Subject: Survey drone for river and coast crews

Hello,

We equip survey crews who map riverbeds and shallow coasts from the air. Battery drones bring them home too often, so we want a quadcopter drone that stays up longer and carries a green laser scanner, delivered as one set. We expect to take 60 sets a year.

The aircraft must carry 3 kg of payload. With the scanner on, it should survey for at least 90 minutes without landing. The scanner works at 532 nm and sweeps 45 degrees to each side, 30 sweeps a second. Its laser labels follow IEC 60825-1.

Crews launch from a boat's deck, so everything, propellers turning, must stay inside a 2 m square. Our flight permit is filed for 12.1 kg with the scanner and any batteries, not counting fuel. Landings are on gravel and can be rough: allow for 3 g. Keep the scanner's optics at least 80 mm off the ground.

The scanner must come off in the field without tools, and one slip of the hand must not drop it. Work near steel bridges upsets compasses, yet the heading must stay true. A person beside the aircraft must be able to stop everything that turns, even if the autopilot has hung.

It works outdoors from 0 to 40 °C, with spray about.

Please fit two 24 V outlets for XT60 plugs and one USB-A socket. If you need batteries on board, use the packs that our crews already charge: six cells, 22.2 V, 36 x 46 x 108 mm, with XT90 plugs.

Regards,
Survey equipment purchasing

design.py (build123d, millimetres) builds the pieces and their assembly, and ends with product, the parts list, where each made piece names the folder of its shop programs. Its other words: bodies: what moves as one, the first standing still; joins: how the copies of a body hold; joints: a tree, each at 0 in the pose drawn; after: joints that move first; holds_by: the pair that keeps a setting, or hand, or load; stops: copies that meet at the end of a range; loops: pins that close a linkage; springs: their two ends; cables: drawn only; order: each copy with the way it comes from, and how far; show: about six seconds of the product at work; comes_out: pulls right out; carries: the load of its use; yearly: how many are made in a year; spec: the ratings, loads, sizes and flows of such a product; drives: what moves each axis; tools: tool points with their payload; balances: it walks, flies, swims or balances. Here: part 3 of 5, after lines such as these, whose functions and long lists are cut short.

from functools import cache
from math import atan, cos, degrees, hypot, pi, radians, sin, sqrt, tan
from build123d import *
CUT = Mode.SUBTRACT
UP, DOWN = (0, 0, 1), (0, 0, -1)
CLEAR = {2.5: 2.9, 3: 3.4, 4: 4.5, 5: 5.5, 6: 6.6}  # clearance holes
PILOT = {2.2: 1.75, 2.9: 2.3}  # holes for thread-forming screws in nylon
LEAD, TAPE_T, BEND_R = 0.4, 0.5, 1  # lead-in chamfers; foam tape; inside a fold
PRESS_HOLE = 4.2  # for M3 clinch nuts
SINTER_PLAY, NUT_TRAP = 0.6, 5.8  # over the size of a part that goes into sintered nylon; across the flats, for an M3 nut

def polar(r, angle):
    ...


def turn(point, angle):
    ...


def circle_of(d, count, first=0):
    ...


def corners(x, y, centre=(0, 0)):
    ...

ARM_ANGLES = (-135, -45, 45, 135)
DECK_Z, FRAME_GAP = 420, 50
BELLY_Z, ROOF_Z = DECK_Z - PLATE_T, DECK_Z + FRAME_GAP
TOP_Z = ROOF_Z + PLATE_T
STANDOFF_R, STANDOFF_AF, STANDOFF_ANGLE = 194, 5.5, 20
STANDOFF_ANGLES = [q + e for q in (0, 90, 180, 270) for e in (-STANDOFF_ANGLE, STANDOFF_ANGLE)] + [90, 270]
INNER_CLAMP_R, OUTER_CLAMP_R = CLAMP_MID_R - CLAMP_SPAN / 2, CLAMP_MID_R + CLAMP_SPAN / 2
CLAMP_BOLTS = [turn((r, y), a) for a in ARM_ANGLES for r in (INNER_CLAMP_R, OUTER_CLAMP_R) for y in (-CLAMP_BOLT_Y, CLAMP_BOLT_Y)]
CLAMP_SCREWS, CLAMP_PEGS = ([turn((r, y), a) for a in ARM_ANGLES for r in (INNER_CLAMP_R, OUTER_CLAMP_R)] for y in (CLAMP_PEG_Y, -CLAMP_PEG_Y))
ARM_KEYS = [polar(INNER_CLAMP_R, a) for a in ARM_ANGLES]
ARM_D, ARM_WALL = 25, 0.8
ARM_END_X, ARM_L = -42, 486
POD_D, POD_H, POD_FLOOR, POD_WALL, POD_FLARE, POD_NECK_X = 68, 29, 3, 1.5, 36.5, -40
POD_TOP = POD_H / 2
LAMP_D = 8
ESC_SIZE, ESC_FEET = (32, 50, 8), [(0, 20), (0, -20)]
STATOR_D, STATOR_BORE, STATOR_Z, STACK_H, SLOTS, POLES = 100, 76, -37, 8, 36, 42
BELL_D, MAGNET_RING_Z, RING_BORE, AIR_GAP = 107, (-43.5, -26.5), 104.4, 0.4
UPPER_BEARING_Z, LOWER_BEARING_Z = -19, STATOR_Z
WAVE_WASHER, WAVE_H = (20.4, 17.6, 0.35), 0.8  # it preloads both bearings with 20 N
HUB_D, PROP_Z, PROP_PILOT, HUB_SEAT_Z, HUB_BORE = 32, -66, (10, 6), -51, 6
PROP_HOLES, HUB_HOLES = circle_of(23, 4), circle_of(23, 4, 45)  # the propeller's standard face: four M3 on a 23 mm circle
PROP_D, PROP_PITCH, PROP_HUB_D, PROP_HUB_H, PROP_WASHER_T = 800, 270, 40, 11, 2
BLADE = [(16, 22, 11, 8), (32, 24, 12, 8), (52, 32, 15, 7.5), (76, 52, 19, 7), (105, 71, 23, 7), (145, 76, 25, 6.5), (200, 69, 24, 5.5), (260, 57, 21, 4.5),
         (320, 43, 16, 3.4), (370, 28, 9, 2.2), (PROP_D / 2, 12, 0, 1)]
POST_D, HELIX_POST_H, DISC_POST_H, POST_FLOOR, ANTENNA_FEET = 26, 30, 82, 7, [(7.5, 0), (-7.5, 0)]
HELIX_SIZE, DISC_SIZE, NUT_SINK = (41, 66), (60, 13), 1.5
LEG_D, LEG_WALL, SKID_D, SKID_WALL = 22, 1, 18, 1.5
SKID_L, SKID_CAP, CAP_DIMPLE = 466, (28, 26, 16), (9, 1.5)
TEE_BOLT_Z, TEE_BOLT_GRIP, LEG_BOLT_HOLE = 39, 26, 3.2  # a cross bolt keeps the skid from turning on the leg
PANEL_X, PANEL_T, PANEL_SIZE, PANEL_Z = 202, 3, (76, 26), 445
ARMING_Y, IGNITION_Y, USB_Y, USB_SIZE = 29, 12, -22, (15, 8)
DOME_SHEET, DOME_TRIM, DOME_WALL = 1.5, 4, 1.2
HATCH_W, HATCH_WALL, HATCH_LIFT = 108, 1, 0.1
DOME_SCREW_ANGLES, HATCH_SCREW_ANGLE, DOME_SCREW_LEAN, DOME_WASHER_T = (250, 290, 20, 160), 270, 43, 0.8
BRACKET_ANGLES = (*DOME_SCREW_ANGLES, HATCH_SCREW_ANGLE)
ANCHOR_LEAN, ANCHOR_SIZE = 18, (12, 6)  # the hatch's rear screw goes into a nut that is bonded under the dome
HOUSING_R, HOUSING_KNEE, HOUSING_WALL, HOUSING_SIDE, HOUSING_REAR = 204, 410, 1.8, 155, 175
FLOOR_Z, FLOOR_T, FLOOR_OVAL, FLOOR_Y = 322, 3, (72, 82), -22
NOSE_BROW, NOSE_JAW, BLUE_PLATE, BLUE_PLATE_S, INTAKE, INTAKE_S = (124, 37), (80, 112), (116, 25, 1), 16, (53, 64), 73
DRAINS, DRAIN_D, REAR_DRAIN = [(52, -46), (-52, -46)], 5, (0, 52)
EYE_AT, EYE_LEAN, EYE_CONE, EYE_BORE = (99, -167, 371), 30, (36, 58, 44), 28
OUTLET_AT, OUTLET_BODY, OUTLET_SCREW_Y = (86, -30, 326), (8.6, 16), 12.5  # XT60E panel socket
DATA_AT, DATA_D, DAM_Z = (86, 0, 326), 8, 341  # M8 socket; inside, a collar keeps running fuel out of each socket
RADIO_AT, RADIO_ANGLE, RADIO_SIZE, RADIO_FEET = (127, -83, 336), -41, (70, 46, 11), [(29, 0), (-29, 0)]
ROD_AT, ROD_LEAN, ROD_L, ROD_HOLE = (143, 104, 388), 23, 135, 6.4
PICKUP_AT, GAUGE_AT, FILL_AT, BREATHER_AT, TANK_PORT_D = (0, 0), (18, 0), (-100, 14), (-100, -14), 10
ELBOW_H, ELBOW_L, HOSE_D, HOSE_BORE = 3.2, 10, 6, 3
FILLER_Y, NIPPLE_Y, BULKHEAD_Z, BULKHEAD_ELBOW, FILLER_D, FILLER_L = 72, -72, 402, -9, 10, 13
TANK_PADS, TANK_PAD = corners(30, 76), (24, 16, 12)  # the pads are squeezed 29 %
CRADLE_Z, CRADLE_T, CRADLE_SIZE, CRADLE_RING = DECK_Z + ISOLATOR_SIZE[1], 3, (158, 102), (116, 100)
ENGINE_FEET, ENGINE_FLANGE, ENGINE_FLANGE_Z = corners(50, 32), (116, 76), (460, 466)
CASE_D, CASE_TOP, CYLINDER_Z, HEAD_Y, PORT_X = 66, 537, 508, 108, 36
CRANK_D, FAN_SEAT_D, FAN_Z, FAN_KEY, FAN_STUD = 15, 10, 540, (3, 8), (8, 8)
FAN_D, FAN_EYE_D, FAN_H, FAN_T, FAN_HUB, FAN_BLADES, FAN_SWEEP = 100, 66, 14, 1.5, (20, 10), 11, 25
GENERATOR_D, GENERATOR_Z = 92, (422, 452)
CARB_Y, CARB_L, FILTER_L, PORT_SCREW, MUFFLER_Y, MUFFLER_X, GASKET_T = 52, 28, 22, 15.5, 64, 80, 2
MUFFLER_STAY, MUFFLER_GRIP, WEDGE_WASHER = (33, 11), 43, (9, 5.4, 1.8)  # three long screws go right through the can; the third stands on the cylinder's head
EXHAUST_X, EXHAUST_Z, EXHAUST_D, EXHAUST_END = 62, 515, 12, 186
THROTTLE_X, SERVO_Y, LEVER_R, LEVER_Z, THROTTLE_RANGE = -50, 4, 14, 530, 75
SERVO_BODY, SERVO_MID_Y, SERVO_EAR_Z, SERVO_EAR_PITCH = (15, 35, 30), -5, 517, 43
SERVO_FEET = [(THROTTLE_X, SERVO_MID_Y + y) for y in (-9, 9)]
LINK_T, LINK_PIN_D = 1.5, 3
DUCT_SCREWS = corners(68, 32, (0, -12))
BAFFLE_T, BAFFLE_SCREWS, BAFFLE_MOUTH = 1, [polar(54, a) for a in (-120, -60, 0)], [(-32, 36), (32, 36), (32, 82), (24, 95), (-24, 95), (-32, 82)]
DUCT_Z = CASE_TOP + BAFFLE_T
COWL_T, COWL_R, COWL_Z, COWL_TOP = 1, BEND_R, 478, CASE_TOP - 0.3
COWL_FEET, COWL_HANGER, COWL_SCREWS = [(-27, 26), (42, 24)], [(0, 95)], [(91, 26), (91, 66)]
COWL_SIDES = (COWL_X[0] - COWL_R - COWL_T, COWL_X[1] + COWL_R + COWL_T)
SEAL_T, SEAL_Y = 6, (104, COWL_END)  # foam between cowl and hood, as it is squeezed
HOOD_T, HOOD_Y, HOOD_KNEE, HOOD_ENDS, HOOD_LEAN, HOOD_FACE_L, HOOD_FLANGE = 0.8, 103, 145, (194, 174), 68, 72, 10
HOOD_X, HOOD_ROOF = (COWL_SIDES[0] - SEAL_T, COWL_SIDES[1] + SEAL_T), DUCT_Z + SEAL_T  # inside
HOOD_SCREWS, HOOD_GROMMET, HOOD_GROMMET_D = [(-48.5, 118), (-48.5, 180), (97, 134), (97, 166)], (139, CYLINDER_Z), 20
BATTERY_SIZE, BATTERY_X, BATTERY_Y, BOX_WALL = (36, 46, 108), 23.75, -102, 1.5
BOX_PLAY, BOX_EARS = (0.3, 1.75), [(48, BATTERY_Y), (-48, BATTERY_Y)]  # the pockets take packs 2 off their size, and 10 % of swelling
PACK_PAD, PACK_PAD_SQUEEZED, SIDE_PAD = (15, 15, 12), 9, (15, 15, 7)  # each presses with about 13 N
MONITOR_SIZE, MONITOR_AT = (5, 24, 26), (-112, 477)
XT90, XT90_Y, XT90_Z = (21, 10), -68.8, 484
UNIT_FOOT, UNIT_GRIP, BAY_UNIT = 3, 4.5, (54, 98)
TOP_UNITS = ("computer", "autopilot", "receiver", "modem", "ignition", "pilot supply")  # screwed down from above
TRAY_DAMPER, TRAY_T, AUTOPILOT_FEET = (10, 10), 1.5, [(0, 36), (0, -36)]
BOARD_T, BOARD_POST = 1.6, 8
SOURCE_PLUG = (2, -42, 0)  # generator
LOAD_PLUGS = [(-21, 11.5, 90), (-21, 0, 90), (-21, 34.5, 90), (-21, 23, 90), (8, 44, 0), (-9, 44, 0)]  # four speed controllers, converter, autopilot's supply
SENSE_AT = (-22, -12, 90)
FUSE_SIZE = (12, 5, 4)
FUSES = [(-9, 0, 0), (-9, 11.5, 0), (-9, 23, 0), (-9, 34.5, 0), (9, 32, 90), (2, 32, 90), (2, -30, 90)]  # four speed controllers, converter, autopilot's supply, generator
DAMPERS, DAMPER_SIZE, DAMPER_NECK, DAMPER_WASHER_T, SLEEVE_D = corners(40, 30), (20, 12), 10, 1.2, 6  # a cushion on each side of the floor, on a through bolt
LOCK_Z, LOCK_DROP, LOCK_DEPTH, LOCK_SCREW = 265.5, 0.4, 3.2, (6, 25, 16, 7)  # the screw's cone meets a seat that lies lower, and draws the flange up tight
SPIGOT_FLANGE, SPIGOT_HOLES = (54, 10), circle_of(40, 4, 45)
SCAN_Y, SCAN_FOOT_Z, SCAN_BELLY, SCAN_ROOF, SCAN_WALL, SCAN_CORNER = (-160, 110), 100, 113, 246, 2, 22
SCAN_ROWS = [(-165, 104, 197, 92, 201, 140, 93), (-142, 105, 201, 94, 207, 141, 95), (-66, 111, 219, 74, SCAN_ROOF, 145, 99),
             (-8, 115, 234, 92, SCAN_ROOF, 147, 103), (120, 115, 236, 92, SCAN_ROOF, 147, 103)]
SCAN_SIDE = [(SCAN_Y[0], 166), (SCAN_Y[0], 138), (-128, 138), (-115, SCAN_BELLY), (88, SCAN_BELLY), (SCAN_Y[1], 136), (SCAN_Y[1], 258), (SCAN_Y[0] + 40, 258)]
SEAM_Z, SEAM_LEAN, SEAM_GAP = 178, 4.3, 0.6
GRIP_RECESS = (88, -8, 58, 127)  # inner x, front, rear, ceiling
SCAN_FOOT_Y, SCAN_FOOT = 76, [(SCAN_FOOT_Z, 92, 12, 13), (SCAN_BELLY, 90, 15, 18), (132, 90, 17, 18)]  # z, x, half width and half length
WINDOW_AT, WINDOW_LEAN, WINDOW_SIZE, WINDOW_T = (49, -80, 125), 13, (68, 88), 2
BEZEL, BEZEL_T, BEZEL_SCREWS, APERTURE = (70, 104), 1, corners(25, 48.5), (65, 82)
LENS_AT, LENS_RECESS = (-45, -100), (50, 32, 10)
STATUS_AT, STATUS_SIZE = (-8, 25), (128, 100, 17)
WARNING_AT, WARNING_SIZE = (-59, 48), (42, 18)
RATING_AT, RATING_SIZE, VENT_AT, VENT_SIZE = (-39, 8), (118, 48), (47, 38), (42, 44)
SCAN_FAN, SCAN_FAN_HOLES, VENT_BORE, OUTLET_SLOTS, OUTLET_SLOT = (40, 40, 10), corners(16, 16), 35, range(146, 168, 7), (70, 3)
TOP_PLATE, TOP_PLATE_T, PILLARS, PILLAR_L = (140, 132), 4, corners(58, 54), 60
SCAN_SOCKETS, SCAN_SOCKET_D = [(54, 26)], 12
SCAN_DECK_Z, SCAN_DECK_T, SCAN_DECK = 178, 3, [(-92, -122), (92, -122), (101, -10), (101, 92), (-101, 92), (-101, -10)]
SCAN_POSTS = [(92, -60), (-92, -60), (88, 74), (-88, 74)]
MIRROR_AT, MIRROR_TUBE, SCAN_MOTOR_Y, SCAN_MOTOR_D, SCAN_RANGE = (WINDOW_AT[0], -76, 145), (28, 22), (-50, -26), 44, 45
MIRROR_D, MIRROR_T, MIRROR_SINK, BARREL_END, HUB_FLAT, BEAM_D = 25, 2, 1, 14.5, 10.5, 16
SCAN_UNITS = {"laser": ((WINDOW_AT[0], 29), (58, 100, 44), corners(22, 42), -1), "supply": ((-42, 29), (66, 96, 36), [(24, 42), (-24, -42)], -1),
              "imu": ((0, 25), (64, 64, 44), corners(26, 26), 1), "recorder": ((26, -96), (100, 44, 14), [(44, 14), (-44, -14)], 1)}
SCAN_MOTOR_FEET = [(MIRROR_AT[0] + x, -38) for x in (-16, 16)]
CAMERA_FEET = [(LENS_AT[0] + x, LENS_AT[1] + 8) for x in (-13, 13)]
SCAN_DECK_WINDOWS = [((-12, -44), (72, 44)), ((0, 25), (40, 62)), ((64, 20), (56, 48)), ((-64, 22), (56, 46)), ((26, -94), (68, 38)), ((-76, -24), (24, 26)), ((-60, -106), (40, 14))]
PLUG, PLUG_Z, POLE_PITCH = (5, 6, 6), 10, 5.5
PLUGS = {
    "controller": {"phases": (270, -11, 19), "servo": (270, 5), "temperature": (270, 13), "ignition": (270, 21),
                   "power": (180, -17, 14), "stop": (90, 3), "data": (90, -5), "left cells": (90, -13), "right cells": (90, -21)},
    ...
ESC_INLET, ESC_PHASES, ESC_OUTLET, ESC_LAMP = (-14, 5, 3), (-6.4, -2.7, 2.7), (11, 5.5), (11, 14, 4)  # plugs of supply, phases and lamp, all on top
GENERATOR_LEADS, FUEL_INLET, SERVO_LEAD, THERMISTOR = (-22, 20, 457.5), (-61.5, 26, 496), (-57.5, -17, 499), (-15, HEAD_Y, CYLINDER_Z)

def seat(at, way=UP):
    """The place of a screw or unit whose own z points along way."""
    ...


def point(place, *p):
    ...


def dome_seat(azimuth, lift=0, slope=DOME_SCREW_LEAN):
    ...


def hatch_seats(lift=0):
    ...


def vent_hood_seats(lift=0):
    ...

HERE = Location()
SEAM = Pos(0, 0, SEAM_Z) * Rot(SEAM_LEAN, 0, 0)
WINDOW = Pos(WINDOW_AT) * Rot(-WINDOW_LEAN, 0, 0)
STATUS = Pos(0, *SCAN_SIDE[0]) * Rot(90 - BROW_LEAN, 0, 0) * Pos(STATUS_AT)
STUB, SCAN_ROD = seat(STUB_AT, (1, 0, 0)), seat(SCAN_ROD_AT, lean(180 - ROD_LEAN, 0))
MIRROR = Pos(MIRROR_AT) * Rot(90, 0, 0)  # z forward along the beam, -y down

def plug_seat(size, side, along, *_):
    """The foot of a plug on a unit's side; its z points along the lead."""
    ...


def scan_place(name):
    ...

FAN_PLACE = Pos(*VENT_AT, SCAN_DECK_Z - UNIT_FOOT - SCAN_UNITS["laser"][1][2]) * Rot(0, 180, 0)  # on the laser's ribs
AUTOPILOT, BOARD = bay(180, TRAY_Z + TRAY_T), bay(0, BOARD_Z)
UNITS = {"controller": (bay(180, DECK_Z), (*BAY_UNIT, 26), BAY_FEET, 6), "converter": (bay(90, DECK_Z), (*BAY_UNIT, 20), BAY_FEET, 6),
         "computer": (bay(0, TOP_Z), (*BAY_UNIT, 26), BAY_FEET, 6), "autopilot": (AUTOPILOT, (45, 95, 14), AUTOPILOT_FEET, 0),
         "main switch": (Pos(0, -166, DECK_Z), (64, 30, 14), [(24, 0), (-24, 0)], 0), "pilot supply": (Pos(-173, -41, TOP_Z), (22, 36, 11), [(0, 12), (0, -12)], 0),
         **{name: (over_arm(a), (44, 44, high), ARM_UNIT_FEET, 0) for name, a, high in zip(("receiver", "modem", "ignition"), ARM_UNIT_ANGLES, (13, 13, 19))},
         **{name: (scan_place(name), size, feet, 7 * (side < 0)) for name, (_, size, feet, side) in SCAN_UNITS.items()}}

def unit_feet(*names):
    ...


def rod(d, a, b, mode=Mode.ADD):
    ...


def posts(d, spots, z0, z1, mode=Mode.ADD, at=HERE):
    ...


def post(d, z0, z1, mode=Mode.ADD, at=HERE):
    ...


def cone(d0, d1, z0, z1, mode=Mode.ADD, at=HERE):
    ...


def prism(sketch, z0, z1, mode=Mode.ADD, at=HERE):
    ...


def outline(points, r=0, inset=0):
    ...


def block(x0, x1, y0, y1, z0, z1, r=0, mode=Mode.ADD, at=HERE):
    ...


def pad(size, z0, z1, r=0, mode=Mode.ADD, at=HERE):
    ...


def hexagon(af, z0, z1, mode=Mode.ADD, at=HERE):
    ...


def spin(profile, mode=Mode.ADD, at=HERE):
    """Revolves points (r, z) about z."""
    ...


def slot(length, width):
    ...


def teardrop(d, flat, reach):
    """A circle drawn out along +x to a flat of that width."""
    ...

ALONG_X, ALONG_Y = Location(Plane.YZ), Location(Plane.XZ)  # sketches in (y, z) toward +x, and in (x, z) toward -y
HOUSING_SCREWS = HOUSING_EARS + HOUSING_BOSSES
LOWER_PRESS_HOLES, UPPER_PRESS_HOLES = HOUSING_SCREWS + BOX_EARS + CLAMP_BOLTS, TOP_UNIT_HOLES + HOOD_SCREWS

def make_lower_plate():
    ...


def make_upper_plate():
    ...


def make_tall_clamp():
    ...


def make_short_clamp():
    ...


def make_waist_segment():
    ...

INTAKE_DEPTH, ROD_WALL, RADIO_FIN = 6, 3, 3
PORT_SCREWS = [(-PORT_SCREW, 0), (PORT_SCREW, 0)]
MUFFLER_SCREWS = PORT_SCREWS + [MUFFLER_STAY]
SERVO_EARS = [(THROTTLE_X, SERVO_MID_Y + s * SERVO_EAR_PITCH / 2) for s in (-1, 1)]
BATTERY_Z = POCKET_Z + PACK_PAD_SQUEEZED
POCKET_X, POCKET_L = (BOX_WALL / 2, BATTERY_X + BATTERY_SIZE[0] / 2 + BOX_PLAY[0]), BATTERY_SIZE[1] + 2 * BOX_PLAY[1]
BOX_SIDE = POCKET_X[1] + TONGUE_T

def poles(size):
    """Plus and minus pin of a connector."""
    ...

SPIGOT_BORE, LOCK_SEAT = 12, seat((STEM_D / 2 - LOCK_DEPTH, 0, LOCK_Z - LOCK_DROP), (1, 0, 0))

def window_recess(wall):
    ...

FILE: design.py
@cache
def scanner_body(wall):
    """The scanner's outer body, or the room inside a wall: facets along it, rounded in plan, stepped at the chin."""
    front, waist, rear = SCAN_ROWS[0], SCAN_ROWS[3], SCAN_ROWS[4]
    plan = [(front[1] + 0.3, SCAN_Y[0] - 0.3), (waist[1] + 0.6, waist[0]), (rear[1] + 0.6, SCAN_Y[1] + 0.3)]
    with BuildPart() as p:
        sections = []
        for y, w, shoulder, roof_w, roof, knuckle, belly_w in SCAN_ROWS:
            half = [(belly_w, SCAN_BELLY - 3), (w, knuckle), (w, shoulder), (roof_w, roof)]
            sections.append(Pos(0, y) * ALONG_Y * outline(half + [(-x, z) for x, z in half[::-1]], 0, wall))
        loft(sections, ruled=True)
        prism(outline(plan + [(-x, y) for x, y in plan[::-1]], SCAN_CORNER - wall, wall), 90, 270, Mode.INTERSECT)
        prism(outline(SCAN_SIDE, 5, wall), -130, 130, Mode.INTERSECT, ALONG_X)
        x, y0, y1, z = GRIP_RECESS
        for a in (0, 180):
            y = (y0 + y1) / 2
            recess = [(x - 12, 100), (130, 100), (130, z), (x + 6, z)]
            prism(outline(recess, 0, -wall), (y0 - y1) / 2 - wall, (y1 - y0) / 2 + wall, CUT, Pos(0, y) * Rot(0, 0, a) * ALONG_Y)
        window_recess(wall)
        cone(LENS_RECESS[0] + 2.4 * wall + 2, LENS_RECESS[1] + 2 * wall + 2, SCAN_BELLY - 2, SCAN_BELLY + LENS_RECESS[2] + wall, CUT, Pos(LENS_AT))
    return p.part


def beside_seam(z0, z1, mode=Mode.INTERSECT):
    pad((400, 400), z0, z1, mode=mode, at=SEAM)

def make_scanner_lower_shell():
    with BuildPart() as lip:
        add(scanner_body(SCAN_WALL + 0.3))
        beside_seam(-1, 3)
        with BuildPart():
            add(scanner_body(SCAN_WALL / 2))
            beside_seam(-4, -SEAM_GAP / 2 - 0.2)
        add(scanner_body(SCAN_WALL + 1.8), mode=CUT)
    with BuildPart() as p:
        add(scanner_body(0))
        beside_seam(-200, -SEAM_GAP / 2)
        for s in (1, -1):
            loft([Pos(s * x, SCAN_FOOT_Y, z) * outline(corners(w, d), 8) for z, x, w, d in SCAN_FOOT], ruled=True)
        post(18, -14, 0, at=SCAN_ROD)
        add(scanner_body(SCAN_WALL), mode=CUT)
        add(lip.part)
        posts(8, SCAN_POSTS, SCAN_BELLY + 1, SCAN_DECK_Z)
        window_recess(0)
        posts(6, BEZEL_SCREWS, 1, 8, at=WINDOW)
        posts(PILOT[2.9], SCAN_POSTS, SCAN_DECK_Z - 10, SCAN_DECK_Z, CUT)
        pad((WINDOW_SIZE[0] + SINTER_PLAY, WINDOW_SIZE[1] + SINTER_PLAY), -1, WINDOW_T, 2, CUT, WINDOW)
        pad(APERTURE, -1, 8, 2, CUT, WINDOW)
        posts(PILOT[2.2], BEZEL_SCREWS, -1, 6.5, CUT, WINDOW)
        posts(LENS_RECESS[1] - 3, [LENS_AT], SCAN_BELLY, SCAN_BELLY + 20, CUT)
        fan_z = point(FAN_PLACE, 0, 0, SCAN_FAN[2])[2]
        posts(VENT_BORE + 3, [VENT_AT], SCAN_BELLY + 1, fan_z - 0.6)  # collar up to the fan
        posts(VENT_BORE, [VENT_AT], SCAN_BELLY - 1, fan_z, CUT)
        for z in OUTLET_SLOTS:
            prism(slot(*OUTLET_SLOT), -1, 2 * SCAN_WALL, CUT, Pos(SCAN_UNITS["supply"][0][0], SCAN_Y[1], z) * ALONG_Y)
        posts(4, [(-22, 49)], SCAN_BELLY - 1, SCAN_BELLY + 4, CUT)  # drain
        post(ROD_HOLE, -ROD_WALL, 1, CUT, SCAN_ROD)
        post(14.5, -18, -ROD_WALL, CUT, SCAN_ROD)
    return p.part


def status_outline(grow=0):
    top, bottom, high = STATUS_SIZE
    return outline([(-top / 2 + 9, -high / 2), (bottom - top / 2 + 9, -high / 2), (top / 2, high / 2), (-top / 2, high / 2)], 2, -grow)


PILLAR_TOP = SCAN_DECK_Z + SCAN_DECK_T + PILLAR_L


def make_scanner_upper_shell():
    with BuildPart() as p:
        add(scanner_body(0))
        beside_seam(SEAM_GAP / 2, 200)
        post(15, -10, 0, at=STUB)
        add(scanner_body(SCAN_WALL), mode=CUT)
        posts(12, PILLARS, PILLAR_TOP, SCAN_ROOF - 1)
        posts(CLEAR[4], PILLARS, PILLAR_TOP, SCAN_ROOF, CUT)
        pad((TOP_PLATE[0] - 10, 80), PILLAR_TOP - 4, SCAN_ROOF + 1, 10, CUT)
        prism(status_outline(SINTER_PLAY / 2), -1, 1, CUT, STATUS)
        prism(status_outline(-3), -4, 1, CUT, STATUS)
        post(ROD_HOLE, -ROD_WALL, 1, CUT, STUB)
        post(12.5, -14, -ROD_WALL, CUT, STUB)
    return p.part


def make_scan_window():
    with BuildPart() as p:
        pad(WINDOW_SIZE, 0, WINDOW_T, 2)
    return p.part


def make_window_bezel():
    with BuildPart() as p:
        pad(BEZEL, 0, BEZEL_T, 3)
        pad(APERTURE, 0, BEZEL_T, 2, CUT)
        posts(2.6, BEZEL_SCREWS, 0, BEZEL_T, CUT)
    return p.part


def make_status_window():
    with BuildPart() as p:
        prism(status_outline(), 0, 1)
    return p.part


def make_rating_plate():
    with BuildPart() as p:
        pad(RATING_SIZE, 0, 0.5, 2)
    return p.part


def make_warning_plate():
    with BuildPart() as p:
        pad(WARNING_SIZE, 0, 0.5, 2)
    return p.part


def make_scanner_top_plate():
    with BuildPart() as p:
        pad(TOP_PLATE, 0, TOP_PLATE_T, 10)
        posts(CLEAR[4], PILLARS + SPIGOT_HOLES, 0, TOP_PLATE_T, CUT)
        posts(SCAN_SOCKET_D, SCAN_SOCKETS, 0, TOP_PLATE_T, CUT)
    return p.part


def make_scanner_deck():
    with BuildPart() as p:
        prism(outline(SCAN_DECK, 12), 0, SCAN_DECK_T)
        for centre, size in SCAN_DECK_WINDOWS:
            pad(size, 0, SCAN_DECK_T, 5, CUT, Pos(centre))
        posts(CLEAR[4], PILLARS, 0, SCAN_DECK_T, CUT)
        posts(CLEAR[3], unit_feet(*SCAN_UNITS) + SCAN_MOTOR_FEET + CAMERA_FEET + SCAN_POSTS, 0, SCAN_DECK_T, CUT)
    return p.part


MIRROR_FACE = Rot(135, 0, 0)  # the face looks aft and down
MIRROR_HUB = (MIRROR_AT[1] - SCAN_MOTOR_Y[0] + 1, MIRROR_AT[1] - SCAN_MOTOR_Y[0] + 9)
BARREL_SCREW = seat((0, HUB_FLAT, sum(MIRROR_HUB) / 2), (0, 1, 0))


def mirror_outline(play=0):
    with BuildSketch() as s:
        Ellipse(MIRROR_D / 2 + play, MIRROR_D / sqrt(2) + play)
    return s.sketch


def make_mirror_barrel():
    """A tube on the scan motor's hollow shaft, clocked by a set screw on its flat. The mirror is bonded with epoxy in a seat at 45 degrees; the beam leaves below."""
    recess = mirror_outline(0.1)
    with BuildPart() as p:
        post(MIRROR_TUBE[0], MIRROR_HUB[0], BARREL_END)
        post(MIRROR_TUBE[1], MIRROR_HUB[0], BARREL_END, CUT)
        cone(MIRROR_TUBE[1] + 2 * LEAD, MIRROR_TUBE[1], MIRROR_HUB[0], MIRROR_HUB[0] + LEAD, CUT)
        pad((60, 80), -40, -MIRROR_SINK, mode=CUT, at=MIRROR_FACE)
        prism(recess, -MIRROR_SINK, 0, CUT, MIRROR_FACE)
        rod(BEAM_D, (0, 0, 0), (0, -20, 0), CUT)
        post(3, -2, 6, CUT, BARREL_SCREW)
    return p.part


# ==== Standard parts
@cache
def screw(head, d, length):
    """ISO 4762 cap, ISO 7380 button or thread-forming pan head; the shank points to -z."""
    across, high = {"cap": {2.5: (4.5, 2.5), 3: (5.5, 3), 4: (7, 4), 5: (8.5, 5)}, "button": {2.5: (4.7, 1.5), 3: (5.7, 1.65), 4: (7.6, 2.2), 6: (10.5, 3.3)},
                    "pan": {2.2: (4.2, 1.8), 2.9: (5.5, 2.4)}}[head][d]
    r, tip = across / 2, (0.4 * d, 0.8 * d) if head == "pan" else (0.12 * d, 0.12 * d)
    crown = {"cap": [(r, 0.9 * high), (0.9 * r, high)], "button": [(r, 0.15 * high), (0.85 * r, 0.55 * high), (0.5 * r, high)], "pan": [(r, 0.55 * high), (0.65 * r, high)]}[head]
    with BuildPart() as p:
        spin([(0, -length), (d / 2 - tip[0], -length), (d / 2, tip[1] - length), (d / 2, 0), (r, 0), *crown, (0, high)])
        hexagon(0.8 * d if head == "cap" else 0.6 * d, 0.45 * high, high, CUT)
    return p.part


@cache
def nut(d, af, high, collar=0):
    with BuildPart() as p:
        hexagon(af, 0, high)
        if collar:
            cone(af - 0.3, af - 1.1, high, high + collar)
        post(d, 0, high + collar, CUT)
    return p.part


def make_clinch_nut():
    with BuildPart() as p:
        spin([(1.5, -0.9), (PRESS_HOLE / 2, -0.9), (PRESS_HOLE / 2, 0), (3.15, 0), (3.15, 1.5), (1.5, 1.5)])
    return p.part


@cache
def pillar(af, length, d):
    with BuildPart() as p:
        hexagon(af, 0, length)
        post(d, 0, 12, CUT)
        post(d, length - 12, length, CUT)
    return p.part


def bobbin(size, d, depth):
    """A rubber mount with a tapped steel plate at each end."""
    r, high = size[0] / 2, size[1]
    with BuildPart() as p:
        spin([(d / 2, 0), (r, 0), (r, 0.15 * high), (0.85 * r, high / 2), (r, 0.85 * high), (r, high), (d / 2, high), (d / 2, high - depth), (0, high - depth), (0, depth), (d / 2, depth)])
    return p.part


def dowel(d, length):
    with BuildPart() as p:
        spin([(0, 0), (0.4 * d, 0), (d / 2, 0.1 * d), (d / 2, length - 0.1 * d), (0.4 * d, length), (0, length)])
    return p.part


def make_set_screw():
    with BuildPart() as p:
        spin([(0, -4), (1.15, -4), (1.5, -3.64), (1.5, 0), (0, 0)])
        hexagon(1.5, -1.6, 0, CUT)
    return p.part


def make_lock_screw():
    """The origin is the apex of its cone."""
    d, length, across, high = LOCK_SCREW
    head = length + 0.75
    with BuildPart() as p:
        spin([(0, 0.75), (0.75, 0.75), (d / 2, d / 2), (d / 2, head), (across / 2 - 1, head), (across / 2, head + 1), (across / 2, head + high - 1), (across / 2 - 1, head + high), (0, head + high)])
        posts(1.6, circle_of(across + 0.6, 18), head, head + high, CUT)
    return p.part


def make_wave_washer():
    """Three waves, drawn 0.15 into its seat and into the bearing's outer ring."""
    outer, inner, thick = WAVE_WASHER
    rise = WAVE_H + 0.3 - thick
    ribs = [Rot(0, 0, a) * Pos((outer + inner) / 4, 0, thick / 2 - 0.15 + rise * (1 - cos(radians(3 * a))) / 2) * ALONG_Y * outline(corners((outer - inner) / 4, thick / 2)) for a in range(0, 361, 15)]
    with BuildPart() as p:
        loft(ribs[:13], ruled=True)
        loft(ribs[12:], ruled=True)
    return p.part


def make_payload_cushion():
    """15 high when free; drawn as its sleeve lets it be squeezed. The neck stands in the housing's floor."""
    (d, high), neck = DAMPER_SIZE, DAMPER_NECK / 2 + 0.1
    with BuildPart() as p:
        spin([(SLEEVE_D / 2, -2.8), (neck, -2.8), (neck, 0), (d / 2, 0), (d / 2, high + 0.3), (SLEEVE_D / 2, high + 0.3)])
    return p.part


def make_anchor_nut():
    d, high = ANCHOR_SIZE
    with BuildPart() as p:
        spin([(1.5, 0), (d / 2, 0), (d / 2, -1), (3, -1), (3, -high), (1.5, -high)])
    return p.part


def make_drain_eyelet():
    r = DRAIN_D / 2 - 0.05
    with BuildPart() as p:
        spin([(r - 0.4, -0.6), (r + 1.5, -0.6), (r + 1.5, 0), (r, 0), (r, FLOOR_T), (r - 0.4, FLOOR_T)])
    return p.part


def make_e_clip():
    with BuildPart() as p:
        post(6, 0, 0.6)
        post(2.3, 0, 0.6, CUT)
        block(-4, 0, -0.95, 0.95, 0, 0.6, mode=CUT)
    return p.part


def make_arming_button():
    with BuildPart() as p:
        spin([(0, -14), (4.75, -14), (4.75, -PANEL_T), (3, -PANEL_T), (3, 4), (2, 4), (2, 9), (0, 9)])
        pad((6, 0.6), -19.1, -14)
    return p.part


def make_ignition_switch():
    with BuildPart() as p:
        pad((13, 8), -13, -3)
        spin([(0, -3), (3, -3), (3, 5), (1.35, 5), (1.6, 13.5), (0, 14.7)])
        pad((10, 0.8), -18.1, -13)
    return p.part


def make_usb_outlet():
    with BuildPart() as p:
        pad(USB_SIZE[::-1], -16, 0)
        pad((USB_SIZE[1] + 4, USB_SIZE[0] + 4), 0, 1.5, 1.5)
        pad((5.1, 12.5), -9, 1.5, mode=CUT)  # USB-A
    return p.part


def make_skid_cap():
    d, length, depth = SKID_CAP
    with BuildPart() as p:
        post(d, -depth, length - depth)
        fillet(p.edges().filter_by(GeomType.CIRCLE).sort_by(Axis.Z)[-1], 9)
        chamfer(p.edges().filter_by(GeomType.CIRCLE).sort_by(Axis.Z)[0], 3)
        post(SKID_D - 0.3, -depth, 0, CUT)
        cone(CAP_DIMPLE[0] - 3, CAP_DIMPLE[0], length - depth - CAP_DIMPLE[1], length - depth, CUT)
    return p.part


# ==== Bought units: propulsion
def make_stator():
    with BuildPart() as p:
        with BuildSketch(Plane.XY.offset(STATOR_Z)):
            Circle(STATOR_D / 2)
            Circle(STATOR_BORE / 2, mode=CUT)
            with PolarLocations(STATOR_D / 2, SLOTS):
                Rectangle(3, 1.8, mode=CUT)
        extrude(amount=STACK_H)
        with BuildSketch(Plane.XY.offset(STATOR_Z - 2.5)):
            with PolarLocations(44.5, SLOTS, 180 / SLOTS):
                Rectangle(7.5, 6)
        extrude(amount=STACK_H + 5)
    return p.part


def make_magnet_ring():
    with BuildPart() as p:
        post(BELL_D, *MAGNET_RING_Z)
        post(RING_BORE, *MAGNET_RING_Z, CUT)
        with BuildSketch(Plane.XY.offset(STATOR_Z - 0.5)):
            with PolarLocations(STATOR_D / 2 + AIR_GAP + 1, POLES):
                Rectangle(2, 6)
        extrude(amount=STACK_H + 1)
    return p.part


def blade_section(r, chord, ahead, thick, hand):
    """A cambered section at its helix angle, which fades into the hub; the blade lies along +x."""
    grown = min(1, max(0, r - BLADE[1][0]) / 70)
    angle, camber = degrees(atan(PROP_PITCH / (2 * pi * r))) * grown, 0.035 * chord * grown
    sides = []
    for side in (1, -1):
        handles = [(0, 0), (0, side * 0.55 * thick), (0.3, 2 * camber + side * 0.8 * thick), (0.7, camber + side * 0.3 * thick), (1, 0)]
        rib = [turn((ahead - t * chord, z - camber / 2), angle) for t, z in handles]
        sides.append([Vector(r, hand * y, z + PROP_HUB_H / 2) for y, z in rib])
    return Wire([Edge.make_bezier(*sides[0]), Edge.make_bezier(*sides[1][::-1])])


def propeller(hand):
    blade = Solid.make_loft([blade_section(*row, hand) for row in BLADE])
    with BuildPart() as p:
        post(PROP_HUB_D, 0, PROP_HUB_H)
        pad((2 * BLADE[0][0], 2 * PROP_HUB_D), 0, PROP_HUB_H, mode=Mode.INTERSECT)
        with PolarLocations(0, 2):
            add(blade)
        post(PROP_PILOT[0], -1, PROP_HUB_H + 1, CUT)
        posts(3.2, PROP_HOLES, -1, PROP_HUB_H + 1, CUT)
    return p.part


def make_position_lamp():
    with BuildPart() as p:
        spin([(0, -6), (LAMP_D / 2 - 0.05, -6), (LAMP_D / 2 - 0.05, 0), (6, 0), (6, 1.2), (4.5, 3), (2, 4), (0, 4.2)])
    return p.part


LASER_FAN_HOLES = [point(scan_place("laser").inverse() * FAN_PLACE, x, y, 0)[:2] for x, y in SCAN_FAN_HOLES]


def unit(name):
    """A boxed electronic unit on tapped or drilled feet, with cooling ribs along y and a keyed plug in each socket."""
    _, size, feet, ribs = UNITS[name]
    top = UNIT_FOOT + size[2]
    with BuildPart() as p:
        pad(size, UNIT_FOOT, top, 3)
        posts(7, feet, 0, UNIT_FOOT)
        if name in TOP_UNITS:
            posts(3.2, feet, 0, UNIT_GRIP, CUT)
            posts(6.4, feet, UNIT_GRIP, top, CUT)
        else:
            posts(3, feet, 0, 7, CUT)
        for k in range(ribs):
            pad((size[0] / ribs / 2, size[1]), top - 5, top, mode=CUT, at=Pos((k + 1) * size[0] / (ribs + 1) - size[0] / 2, 0))
        for side, along, *width in PLUGS[name].values():
            at = plug_seat(size, side, along)
            pad((*(width or PLUG[1:2]), PLUG[2]), 0, PLUG[0], 1, at=at)
            block(-1, 1, 0, PLUG[2] / 2 + 1, 0, PLUG[0] - 1, at=at)
        if name == "autopilot":
            pad((38, 38), top, top + 16, 3)
        if name == "laser":
            posts(7, LASER_FAN_HOLES, top - 6, top)
            posts(3, LASER_FAN_HOLES, top - 7, top, CUT)
            posts(20, [(0, SCAN_DECK_Z - MIRROR_AT[2])], 0, size[1] / 2 + 3, at=ALONG_Y)  # exit and receiving lens
    return p.part


ESC_Z = POD_FLOOR - POD_TOP
ESC_TOP = ESC_Z + UNIT_FOOT + ESC_SIZE[2]


def make_speed_controller():
    """Two metal feet carry its heat into the pod's floor. Its keyed plugs lie on top, and are drawn with the lid off."""
    with BuildPart() as p:
        pad(ESC_SIZE, ESC_Z + UNIT_FOOT, ESC_TOP, 5)
        for x, y in ESC_FEET:
            pad((18, 10), ESC_Z, ESC_Z + UNIT_FOOT, 2, at=Pos(x, y))
        posts(CLEAR[2.5], ESC_FEET, ESC_Z, ESC_Z + UNIT_FOOT, CUT)
        posts(5.5, ESC_FEET, ESC_Z + UNIT_FOOT, ESC_TOP, CUT)
        block(-7, 4, -8, 5, ESC_TOP, ESC_OUTLET[1] + 2, 1)
        block(ESC_INLET[0], -7, -8, 8, ESC_INLET[2] - 2.6, ESC_INLET[2] + 2.6, 1)
        block(4, ESC_OUTLET[0], -9, 5.3, ESC_OUTLET[1] - 2.6, ESC_OUTLET[1] + 2.6, 1)
        pad((4, 6), ESC_TOP, ESC_LAMP[2], 0.5, at=Pos(ESC_LAMP[:2]))
    return p.part


def make_arm_grommet():
    bore = ARM_D / 2 - ARM_WALL
    with BuildPart() as p:
        spin([(bore - 1.5, -5), (bore - 0.5, -5), (bore + 0.1, -3), (bore + 0.1, 0), (ARM_D / 2 - 0.1, 0), (ARM_D / 2 - 0.1, 1.5), (bore - 0.5, 1.5), (bore - 1.5, 0.5)])
    return p.part


def grommet(hole, wall, thick):
    """Its flange stands on z = 0; a bead springs out behind the wall."""
    r = hole / 2
    with BuildPart() as p:
        spin([(r - thick, -wall - 1.4), (r - 0.2, -wall - 1.4), (r + 0.4, -wall - 0.3), (r + 0.05, -wall), (r + 0.05, 0), (r + thick, 0), (r + thick, 1), (r - thick, 1)])
    return p.part


def make_radio():
    with BuildPart() as p:
        pad(RADIO_SIZE, 0, RADIO_SIZE[2], 3)
        posts(3.2, RADIO_FEET, 0, 3, CUT)
        posts(6.4, RADIO_FEET, 3, RADIO_SIZE[2], CUT)
    return p.part


def make_helix_antenna():
    d, high = HELIX_SIZE
    with BuildPart() as p:
        spin([(0, 0), (d / 2, 0), (d / 2, 5), (d / 2 - 0.4, 5.4), (d / 2 - 1, high), (0, high)])
        fillet(p.edges().sort_by(Axis.Z)[-1], 4)
        posts(3, ANTENNA_FEET, 0, 7, CUT)
    return p.part


def make_disc_antenna():
    d, high = DISC_SIZE
    with BuildPart() as p:
        spin([(0, 0), (POST_D / 2 + 3, 0), (d / 2, 3), (d / 2, high - 5), (d / 2 - 3, high - 2), (d / 4, high), (0, high)])
        posts(3, ANTENNA_FEET, 0, 7, CUT)
    return p.part


def rod_antenna(length):
    with BuildPart() as p:
        spin([(0, -8), (3, -8), (3, 0), (5, 0), (5, length / 5), (4.2, length / 4), (4.2, length - 1), (3.2, length), (0, length)])
    return p.part


def eye_unit(lenses):
    """Camera or lamp in a round case with a bezel."""
    with BuildPart() as p:
        post(EYE_BORE, -18, 0)
        post(EYE_CONE[0] - 3, 0, 2)
        for x, y in lenses:
            cone(10, 5, 2, 4, at=Pos(x, y))
    return p.part


def make_outlet():
    with BuildPart() as p:
        pad((16, 34), -3, 0, 5)
        pad(OUTLET_BODY, -7, 9, 1.5)
        posts(2.6, [(0, OUTLET_SCREW_Y), (0, -OUTLET_SCREW_Y)], -3, 0, CUT)
        posts(3.5, [(0, 3.6), (0, -3.6)], -7, 0, CUT)
    return p.part


def make_outlet_plug():
    with BuildPart() as p:
        pad((OUTLET_BODY[0] + 1.4, OUTLET_BODY[1] + 1.4), -15, -7, 2)
        posts(3.5, [(0, 3.6), (0, -3.6)], -7, -1)
    return p.part


def make_data_socket():
    with BuildPart() as p:
        spin([(0, -3), (6, -3), (6, 0), (DATA_D / 2, 0), (DATA_D / 2, 9), (0, 9)])
        post(6.5, -3, 3, CUT)
    return p.part


def make_data_plug():
    with BuildPart() as p:
        spin([(0, -20), (5, -20), (6.5, -18), (6.5, -8), (5, -7), (5, -3), (3.25, -3), (3.25, 2.5), (0, 2.5)])
    return p.part


def make_battery():
    with BuildPart() as p:
        pad(BATTERY_SIZE, 0, BATTERY_SIZE[2], 2)
    return p.part


def make_pack_pad():
    with BuildPart() as p:
        pad(PACK_PAD, 0, PACK_PAD[2], 3)
    return p.part


def make_side_pad():
    """Its upper edge is cut on the slant, which leads the pack past it."""
    w, h, t = SIDE_PAD
    with BuildPart() as p:
        prism(outline([(0, 0), (t, 0), (t, h), (2, h + 8), (0, h + 8)]), -w / 2, w / 2, at=ALONG_Y)
    return p.part


def make_cell_monitor():
    with BuildPart() as p:
        pad(MONITOR_SIZE, 0, MONITOR_SIZE[2], 1)
    return p.part


def board_connector(size, pin=0):
    """A keyed socket with its plug on it."""
    x, y = size[0] / 2, size[1] / 2
    with BuildPart() as p:
        prism(outline([(x, -y), (x, y), (y / 2 - x, y), (-x, y / 2), (-x, -y / 2), (y / 2 - x, -y)]), 0, size[2])
        with BuildSketch(Plane.XY.offset(0.6 * size[2])):
            Rectangle(size[0] + 2, size[1] + 2)
            Rectangle(size[0] - 0.6, size[1] - 0.6, mode=CUT)
        extrude(amount=0.4, mode=CUT)
        if pin:
            posts(pin, poles(size), -BOARD_T - 1.5, 0)
    return p.part


def make_board_fuse():
    x, y, z = FUSE_SIZE
    with BuildPart() as p:
        pad((x, y), 0, z)
        pad((x - 5, y), z - 0.3, z, mode=CUT)  # between its end caps
    return p.part


XT90_PINS = [(5.5, 0), (-5.5, 0)]


def make_battery_socket():
    with BuildPart() as p:
        pad(XT90, 0, 18, 1)
        posts(4.5, XT90_PINS, 18, 26)
    return p.part


def make_battery_plug():
    with BuildPart() as p:
        pad(XT90, 18, 36, 1)
        posts(4.5, XT90_PINS, 18, 27, CUT)
    return p.part


# ==== Bought units: engine and fuel
INTAKE_PORT = Pos(-PORT_X, CARB_Y, CYLINDER_Z) * Rot(0, 0, 180) * ALONG_X
EXHAUST_PORT = Pos(PORT_X, MUFFLER_Y, CYLINDER_Z) * ALONG_X
PLUG_SEAT = seat((0, HEAD_Y, CYLINDER_Z), (0, 1, 0))


def make_engine():
    with BuildPart() as p:
        pad(ENGINE_FLANGE, *ENGINE_FLANGE_Z, 7)
        posts(11, ENGINE_FEET, CRADLE_Z + CRADLE_T, ENGINE_FLANGE_Z[1])
        spin([(0, ENGINE_FLANGE_Z[1]), (22, ENGINE_FLANGE_Z[1]), (22, 478), (CASE_D / 2, 486), (CASE_D / 2, CASE_TOP - 7), (CASE_D / 2 - 6, CASE_TOP), (0, CASE_TOP)])
        post(46, 20 - HEAD_Y, 0, at=PLUG_SEAT)
        for y in range(42, HEAD_Y, 8):
            pad((64, 52), -y - 2, -y, 9, at=Pos(0, 0, CYLINDER_Z) * ALONG_Y)
        for port in (INTAKE_PORT, EXHAUST_PORT):
            prism(slot(2 * PORT_SCREW + 11, 22), -22, -GASKET_T, at=port)
            posts(5, PORT_SCREWS, -11, 0, CUT, port)
            post(14, -8, 0, CUT, port)
        posts(11, [MUFFLER_STAY], -22, -GASKET_T, at=EXHAUST_PORT)
        posts(5, [MUFFLER_STAY], -11, 0, CUT, EXHAUST_PORT)
        for x, y in BAFFLE_SCREWS:
            prism(teardrop(9, 14, 30), CASE_TOP - 8, CASE_TOP, at=Location(Plane((x, y), x_dir=(-x, -y, 0), z_dir=UP)))
        posts(3, BAFFLE_SCREWS, CASE_TOP - 8, CASE_TOP, CUT)
        posts(3, SERVO_FEET, *ENGINE_FLANGE_Z, CUT)
        posts(8, COWL_FEET, ENGINE_FLANGE_Z[1], COWL_Z)
        posts(3, COWL_FEET, COWL_Z - 7, COWL_Z, CUT)
        posts(8, COWL_HANGER, COWL_Z + COWL_T, CYLINDER_Z)
        posts(3, COWL_HANGER, COWL_Z, COWL_Z + COWL_T + 7, CUT)
        posts(5, ENGINE_FEET, CRADLE_Z + CRADLE_T, ENGINE_FLANGE_Z[1], CUT)
        post(10, -10, 0, CUT, PLUG_SEAT)
        post(CRANK_D + 0.1, ENGINE_FLANGE_Z[0], CASE_TOP, CUT)
    return p.part


def make_port_gasket():
    with BuildPart() as p:
        prism(slot(2 * PORT_SCREW + 11, 22), -GASKET_T, 0)
        post(14, -GASKET_T, 0, CUT)
        posts(CLEAR[5], PORT_SCREWS, -GASKET_T, 0, CUT)
    return p.part


def make_generator_stator():
    with BuildPart() as p:
        post(30, GENERATOR_Z[0] + 6, ENGINE_FLANGE_Z[0])
        post(48, GENERATOR_Z[0] + 6, GENERATOR_Z[1] - 0.5)
        for k in range(18):
            block(22, 40.2, -3.2, 3.2, GENERATOR_Z[0] + 6, GENERATOR_Z[1] - 0.5, at=Rot(0, 0, 20 * k))
        block(GENERATOR_LEADS[0], 0, 0, GENERATOR_LEADS[1], GENERATOR_Z[1] - 3, ENGINE_FLANGE_Z[0], 1)
        post(CRANK_D + 0.1, GENERATOR_Z[0], ENGINE_FLANGE_Z[0], CUT)
    return p.part


FAN_SEAT_TOP, FAN_NUT_Z = FAN_Z + FAN_HUB[1] - 0.5, FAN_Z + FAN_HUB[1] + 1.6
KEY_SEAT = Pos(FAN_SEAT_D / 2 - 1.8, 0, FAN_Z + 4.8) * ALONG_X * Rot(0, 0, 90)


def make_fan_key():
    with BuildPart() as p:
        prism(slot(*FAN_KEY[::-1]), 0, FAN_KEY[0])
    return p.part


def make_crankshaft():
    """The crankshaft's two ends, with the generator's magnet cup on the lower one."""
    z0, z1 = GENERATOR_Z
    with BuildPart() as p:
        spin([(0, z0), (GENERATOR_D / 2, z0), (GENERATOR_D / 2, z1), (41, z1), (41, z0 + 3), (12, z0 + 3), (12, z0 + 5.9), (CRANK_D / 2, z0 + 5.9),
              (CRANK_D / 2, FAN_Z), (FAN_SEAT_D / 2 - 0.01, FAN_Z), (FAN_SEAT_D / 2 - 0.01, FAN_SEAT_TOP), (FAN_STUD[0] / 2, FAN_SEAT_TOP),
              (FAN_STUD[0] / 2, FAN_SEAT_TOP + FAN_STUD[1]), (0, FAN_SEAT_TOP + FAN_STUD[1])])
        posts(16, circle_of(54, 6), z0, z0 + 3, CUT)
        prism(slot(*FAN_KEY[::-1]), 0, FAN_KEY[0], CUT, KEY_SEAT)
    return p.part


def make_spark_plug():
    with BuildPart() as p:
        spin([(0, -8.5), (5, -8.5), (5, 0), (7, 0), (7, 12), (5, 14), (5, 22), (8, 22), (8, 42), (0, 42)])
        hexagon(14, 3, 10)
    return p.part


CARB_TOP = CYLINDER_Z + 17


def make_carburettor():
    with BuildPart() as p:
        pad((2 * PORT_SCREW + 10, 34), 0, CARB_L, 4, at=INTAKE_PORT)
        post(13, 0, CARB_L, CUT, INTAKE_PORT)
        posts(CLEAR[5], PORT_SCREWS, 0, CARB_L, CUT, INTAKE_PORT)
        posts(5.1, [(THROTTLE_X, CARB_Y)], CYLINDER_Z - 12, CARB_TOP, CUT)
        post(4, -8, 0, at=seat(FUEL_INLET, (0, -1, 0)))
    return p.part


def lever(shaft_d, z0, butterfly=0):
    """A throttle lever or servo horn on its shaft, with a grooved pin for the link."""
    pin = Pos(-LEVER_R, 0, LEVER_Z + LINK_T + 0.2)
    with BuildPart() as p:
        post(shaft_d, z0, LEVER_Z - 2)
        prism(slot(LEVER_R + 9, 9), LEVER_Z - 2, LEVER_Z, at=Pos(-LEVER_R / 2, 0))
        post(LINK_PIN_D, -LINK_T - 0.2, 0, at=pin)
        post(2.3, 0, 0.65, at=pin)
        post(LINK_PIN_D, 0.65, 1.5, at=pin)
        if butterfly:
            post(butterfly, -0.4, 0.4, at=Pos(0, 0, CYLINDER_Z) * Rot(0, 0, THROTTLE_RANGE / 2) * ALONG_X)
    return p.part


def make_air_filter():
    with BuildPart() as p:
        prism(slot(2 * PORT_SCREW + 20, 36), CARB_L, CARB_L + FILTER_L, at=INTAKE_PORT)
        post(13, CARB_L, CARB_L + 10, CUT, INTAKE_PORT)
        posts(CLEAR[5], PORT_SCREWS, CARB_L, CARB_L + FILTER_L, CUT, INTAKE_PORT)
        posts(10, PORT_SCREWS, CARB_L + 4, CARB_L + FILTER_L, CUT, INTAKE_PORT)
    return p.part


def make_muffler():
    with BuildPart() as p:
        prism(slot(2 * PORT_SCREW + 11, 22), 0, 8, at=EXHAUST_PORT)
        block(PORT_X + 6, MUFFLER_X, CYLINDER_Z - 22, CYLINDER_Z + 22, -110, -18, 8, at=ALONG_Y)
        posts(11, [MUFFLER_STAY], -GASKET_T, 12, at=EXHAUST_PORT)
        rod(EXHAUST_D, (EXHAUST_X, 105, EXHAUST_Z), (EXHAUST_X, EXHAUST_END, EXHAUST_Z))
        rod(EXHAUST_D - 1.6, (EXHAUST_X, 103, EXHAUST_Z), (EXHAUST_X, EXHAUST_END, EXHAUST_Z), CUT)
        post(14, 0, 20, CUT, EXHAUST_PORT)
        posts(CLEAR[5], MUFFLER_SCREWS, -GASKET_T, MUFFLER_GRIP, CUT, EXHAUST_PORT)
        posts(10, MUFFLER_SCREWS, MUFFLER_GRIP, MUFFLER_X, CUT, EXHAUST_PORT)
    return p.part


def make_outlet_seal():
    """A strip 9 thick round the cowl's end, drawn as the hood squeezes it."""
    with BuildPart() as p:
        block(HOOD_X[0] - 0.2, HOOD_X[1] + 0.2, TOP_Z - 0.2, HOOD_ROOF + 0.2, -SEAL_Y[1], -SEAL_Y[0], 1, at=ALONG_Y)
        block(*COWL_SIDES, COWL_Z, DUCT_Z, -SEAL_Y[1], -SEAL_Y[0], 1, CUT, ALONG_Y)
    return p.part


SERVO_TOP = SERVO_EAR_Z + 8

def make_servo_case():
    at = Pos(THROTTLE_X, SERVO_MID_Y)
    with BuildPart() as p:
        pad(SERVO_BODY, SERVO_TOP - SERVO_BODY[2], SERVO_TOP, 1, at=at)
        pad((SERVO_BODY[0], SERVO_EAR_PITCH + 7), SERVO_EAR_Z, SERVO_EAR_Z + 2, 1, at=at)
        posts(2.6, SERVO_EARS, SERVO_EAR_Z, SERVO_TOP, CUT)
        posts(5.1, [(THROTTLE_X, SERVO_Y)], SERVO_TOP - 8, SERVO_TOP, CUT)
    return p.part


def bulkhead(d, length):
    """An elbow behind the housing's wall, on a hollow stud that passes through it."""
    with BuildPart() as p:
        hexagon(d + 4, -HOUSING_WALL - 3, -HOUSING_WALL)
        post(8, BULKHEAD_ELBOW - 3.5, -HOUSING_WALL)
        post(d, -HOUSING_WALL, length)
        posts(HOSE_BORE + 1.5, [(0, BULKHEAD_ELBOW)], 0, ELBOW_L, at=ALONG_X)
        post(HOSE_BORE, BULKHEAD_ELBOW - 1.5, length, CUT)
        posts(HOSE_BORE, [(0, BULKHEAD_ELBOW)], 0, ELBOW_L, CUT, ALONG_X)
    return p.part


def make_fuel_cap():
    with BuildPart() as p:
        spin([(FILLER_D / 2, 6), (7.5, 6), (7.5, FILLER_L + 3), (6.5, FILLER_L + 4), (0, FILLER_L + 4), (0, FILLER_L), (FILLER_D / 2, FILLER_L)])
        posts(1.6, circle_of(15.6, 16), 6, FILLER_L + 4, CUT)
    return p.part


def tank_fitting(depth, foot, bore):
    """A stem that reaches down into the tank, in a rubber bush that is squeezed 13 % and has a bead under the wall; its elbow points along x."""
    r = TANK_PORT_D / 2
    stem = [(foot / 2, -depth), (foot / 2, 10 - depth), (3, 12 - depth), (3, -8)] if foot else [(r - 1, -depth)]
    with BuildPart() as p:
        spin([(0, -depth), *stem, (r + 1, -4), (r + 0.3, -2.8), (r + 0.3, 0), (8, 0), (8, 1), (3.5, 1), (3.5, 2 * ELBOW_H), (0, 2 * ELBOW_H)])
        posts(HOSE_BORE + 1.5, [(0, ELBOW_H)], 0, ELBOW_L, at=ALONG_X)
        if bore:
            post(bore, -depth, ELBOW_H + bore / 2, CUT)
            posts(bore, [(0, ELBOW_H)], 0, ELBOW_L, CUT, ALONG_X)
    return p.part


def make_tank_pad():
    with BuildPart() as p:
        pad(TANK_PAD, -TANK_PAD[2], 0, 3)
    return p.part


# ==== Bought units: scanner
def make_scan_motor():
    y0, y1 = SCAN_MOTOR_Y
    with BuildPart() as p:
        post(SCAN_MOTOR_D, MIRROR_AT[1] - y1, MIRROR_AT[1] - y0, at=MIRROR)
        block(MIRROR_AT[0] - 21, MIRROR_AT[0] + 21, y0 + 2, y1 - 2, MIRROR_AT[2] + 5, SCAN_DECK_Z - UNIT_FOOT, 2)
        posts(7, SCAN_MOTOR_FEET, SCAN_DECK_Z - UNIT_FOOT, SCAN_DECK_Z)
        posts(3, SCAN_MOTOR_FEET, SCAN_DECK_Z - 7, SCAN_DECK_Z, CUT)
        post(MIRROR_TUBE[1] + 2.1, MIRROR_AT[1] - y1, MIRROR_AT[1] - y0, CUT, MIRROR)
    return p.part


def make_scan_rotor():
    with BuildPart() as p:
        post(MIRROR_TUBE[1] + 2, MIRROR_AT[1] - SCAN_MOTOR_Y[1], MIRROR_HUB[0])
        post(MIRROR_TUBE[1] - 0.02, *MIRROR_HUB)
        block(-6, 6, HUB_FLAT, MIRROR_TUBE[1], *MIRROR_HUB, mode=CUT)
        post(MIRROR_TUBE[1] - 3, MIRROR_AT[1] - SCAN_MOTOR_Y[1], 0, CUT)
    return p.part


def make_scan_mirror():
    face = mirror_outline()
    with BuildPart() as p:
        extrude(face, -MIRROR_T)
    return p.part


def make_scanner_fan():
    with BuildPart() as p:
        pad(SCAN_FAN, 0, SCAN_FAN[2], 3)
        post(SCAN_FAN[0] - 2, 0, SCAN_FAN[2], CUT)
        posts(CLEAR[3], SCAN_FAN_HOLES, 0, SCAN_FAN[2], CUT)
        post(20, 0, SCAN_FAN[2] - 1)
        for a in (0, 90):
            pad((SCAN_FAN[0], 2), 0, 1.5, at=Rot(0, 0, a))
        for k in range(7):
            block(8, 17.5, -4, 4, -0.4, 0.4, at=Rot(0, 0, 360 * k / 7) * Pos(0, 0, 5.5) * Rot(35, 0, 0))
    return p.part


def make_survey_camera():
    with BuildPart() as p:
        pad((40, 36), SCAN_DECK_Z - 30, SCAN_DECK_Z - UNIT_FOOT, 3, at=Pos(LENS_AT))
        posts(7, CAMERA_FEET, SCAN_DECK_Z - UNIT_FOOT, SCAN_DECK_Z)
        posts(3, CAMERA_FEET, SCAN_DECK_Z - 7, SCAN_DECK_Z, CUT)
        posts(LENS_RECESS[1] - 4, [LENS_AT], SCAN_BELLY + LENS_RECESS[2] - 1, SCAN_DECK_Z - 30)
        cone(22, 16, SCAN_BELLY + LENS_RECESS[2] - 1, SCAN_BELLY + LENS_RECESS[2] + 1, CUT, Pos(LENS_AT))
    return p.part


def make_scanner_socket():
    with BuildPart() as p:
        spin([(0, -10), (SCAN_SOCKET_D / 2, -10), (SCAN_SOCKET_D / 2, 0), (7, 0), (7, 3), (5.5, 3), (5.5, 12), (0, 12)])
        hexagon(14, 0, 3)
    return p.part


def make_plate_tape():
    with BuildPart() as p:
        pad((BLUE_PLATE[0] - 2, BLUE_PLATE[1] - 2), 0, TAPE_T)
    return p.part


def make_window_tape():
    with BuildPart() as p:
        prism(status_outline(-0.2), 0, TAPE_T)
        prism(status_outline(-3), 0, TAPE_T, CUT)
    return p.part


def make_vent_filter():
    with BuildPart() as p:
        pad(VENT_SIZE, 0, 0.6, 2)
    return p.part


# ==== Assembly
def spots(points, z, toward=UP, at=HERE):
    return [at * seat((x, y, z), toward) for x, y in points]


def each(places, piece, local=(HERE,)):
    return [place * spot * piece for place in places for spot in local]


LOWER_CLAMPS = {r: [Rot(0, 0, a) * Pos(r, 0, DECK_Z) for a in ARM_ANGLES] for r in (INNER_CLAMP_R, OUTER_CLAMP_R)}
OVER = Pos(0, 0, FRAME_GAP) * Rot(0, 180, 0)
LEG_BOXES = [Rot(0, 0, a) * Pos(0, 0, DECK_Z + FRAME_GAP / 2) for a in (0, 180)]
BARE_STANDOFFS = [polar(STANDOFF_R, a) for a in STANDOFF_ANGLES if a % 360 not in BRACKET_ANGLES]
DOME_SEATS, HATCH_SEATS, ANCHOR = [dome_seat(a) for a in DOME_SCREW_ANGLES], hatch_seats(HATCH_LIFT + HATCH_WALL), hatch_seats(-DOME_WALL - 0.08)[1]
VENT_HOOD_SCREWS = [at * Rot(180, 0, 0) for at in vent_hood_seats(HATCH_LIFT - 0.02)]  # from inside the hatch
ARM_ROOT = seat((ARM_END_X - ARM_L, 0, 0), (-1, 0, 0))
PROP_SEAT = Pos(0, 0, PROP_Z - PROP_HUB_H)
SOURCE_SEAT, SENSE_SEAT, *LOAD_SEATS = (BOARD * Pos(x, y, BOARD_T) * Rot(0, 0, a) for x, y, a in (SOURCE_PLUG, SENSE_AT, *LOAD_PLUGS))
FUSE_SEATS = [BOARD * Pos(x, y, BOARD_T) * Rot(0, 0, a) for x, y, a in FUSES]
PACKS = [Pos(x, BATTERY_Y, BATTERY_Z) for x in (BATTERY_X, -BATTERY_X)]
SIDE_PADS = [Pos(0, BATTERY_Y) * Rot(0, 0, a) * Pos(POCKET_X[0], 0, BATTERY_Z + BATTERY_SIZE[2] / 2 - SIDE_PAD[1] / 2) for a in (0, 180)]
XT90S = [Pos(x, XT90_Y, XT90_Z) for x in (BATTERY_X, -BATTERY_X)]
LINK_PINS = [(THROTTLE_X - LEVER_R, y) for y in (SERVO_Y, CARB_Y)]
SCAN_DECK_TOP = SCAN_DECK_Z + SCAN_DECK_T
MONITORS = [Pos(s * (BOX_SIDE + MONITOR_SIZE[0] / 2), *MONITOR_AT) for s in (1, -1)]
HOOD_GROMMET_SEAT = seat((HOOD_X[0] - HOOD_T, *HOOD_GROMMET), (-1, 0, 0))
LOCK = Pos(LOCK_DROP, 0, LOCK_DROP) * LOCK_SEAT
TEE_BOLT = ALONG_X * Pos(0, TEE_BOLT_Z)
SKID_ENDS = [seat((0, s * SKID_L / 2, 0), (0, s, 0)) for s in (1, -1)]
# the clinch nuts of each sheet
CLINCH_SEATS = {"Lower plate-1": spots(HOUSING_SCREWS, DECK_Z) + spots(BOX_EARS + CLAMP_BOLTS, BELLY_Z, DOWN), "Upper plate-1": spots(UPPER_PRESS_HOLES, ROOF_Z, DOWN),
                "Autopilot tray-1": spots(AUTOPILOT_FEET, -TRAY_T, DOWN, AUTOPILOT), "Engine cowl-1": spots(COWL_SCREWS, CASE_TOP - COWL_T, DOWN), "Fan baffle-1": spots(DUCT_SCREWS, CASE_TOP, DOWN)}

if __name__ == "__main__":
    tall, short, segment = make_tall_clamp(), make_short_clamp(), make_waist_segment()
    lamp, fuse, left_hand, right_hand = make_position_lamp(), make_board_fuse(), propeller(-1), propeller(1)
    m3_locknut, antenna_nut = nut(3, 5.5, 2.4, 1.6), nut(6, 10, 3)
    bearings = [Pos(0, 0, z) for z in (LOWER_BEARING_Z, UPPER_BEARING_Z)]
    assembly = Compound(children=[
        # centre frame
        Pos(0, 0, BELLY_Z) * make_lower_plate(),  # Lower plate-1
        Pos(0, 0, ROOF_Z) * make_upper_plate(),  # Upper plate-1
        *each(LOWER_CLAMPS[OUTER_CLAMP_R] + [p * OVER for p in LOWER_CLAMPS[INNER_CLAMP_R]], tall),  # Tall clamp
        *each(LOWER_CLAMPS[INNER_CLAMP_R] + [p * OVER for p in LOWER_CLAMPS[OUTER_CLAMP_R]], short),  # Short clamp
        *each(spots(CLAMP_SCREWS, BELLY_Z, DOWN) + spots(CLAMP_SCREWS, TOP_Z), screw("button", 3, 6)),  # Clamp screw
        *each(spots(ARM_KEYS, TOP_Z), screw("button", 3, 20)),  # Arm locating screw
        *each(spots(CLAMP_BOLTS, TOP_Z), screw("cap", 3, 55)),  # Clamp bolt
        *[Rot(0, 0, a) * Pos(STANDOFF_R, 0, DECK_Z) * pillar(STANDOFF_AF, FRAME_GAP, 3) for a in STANDOFF_ANGLES],  # Frame standoff
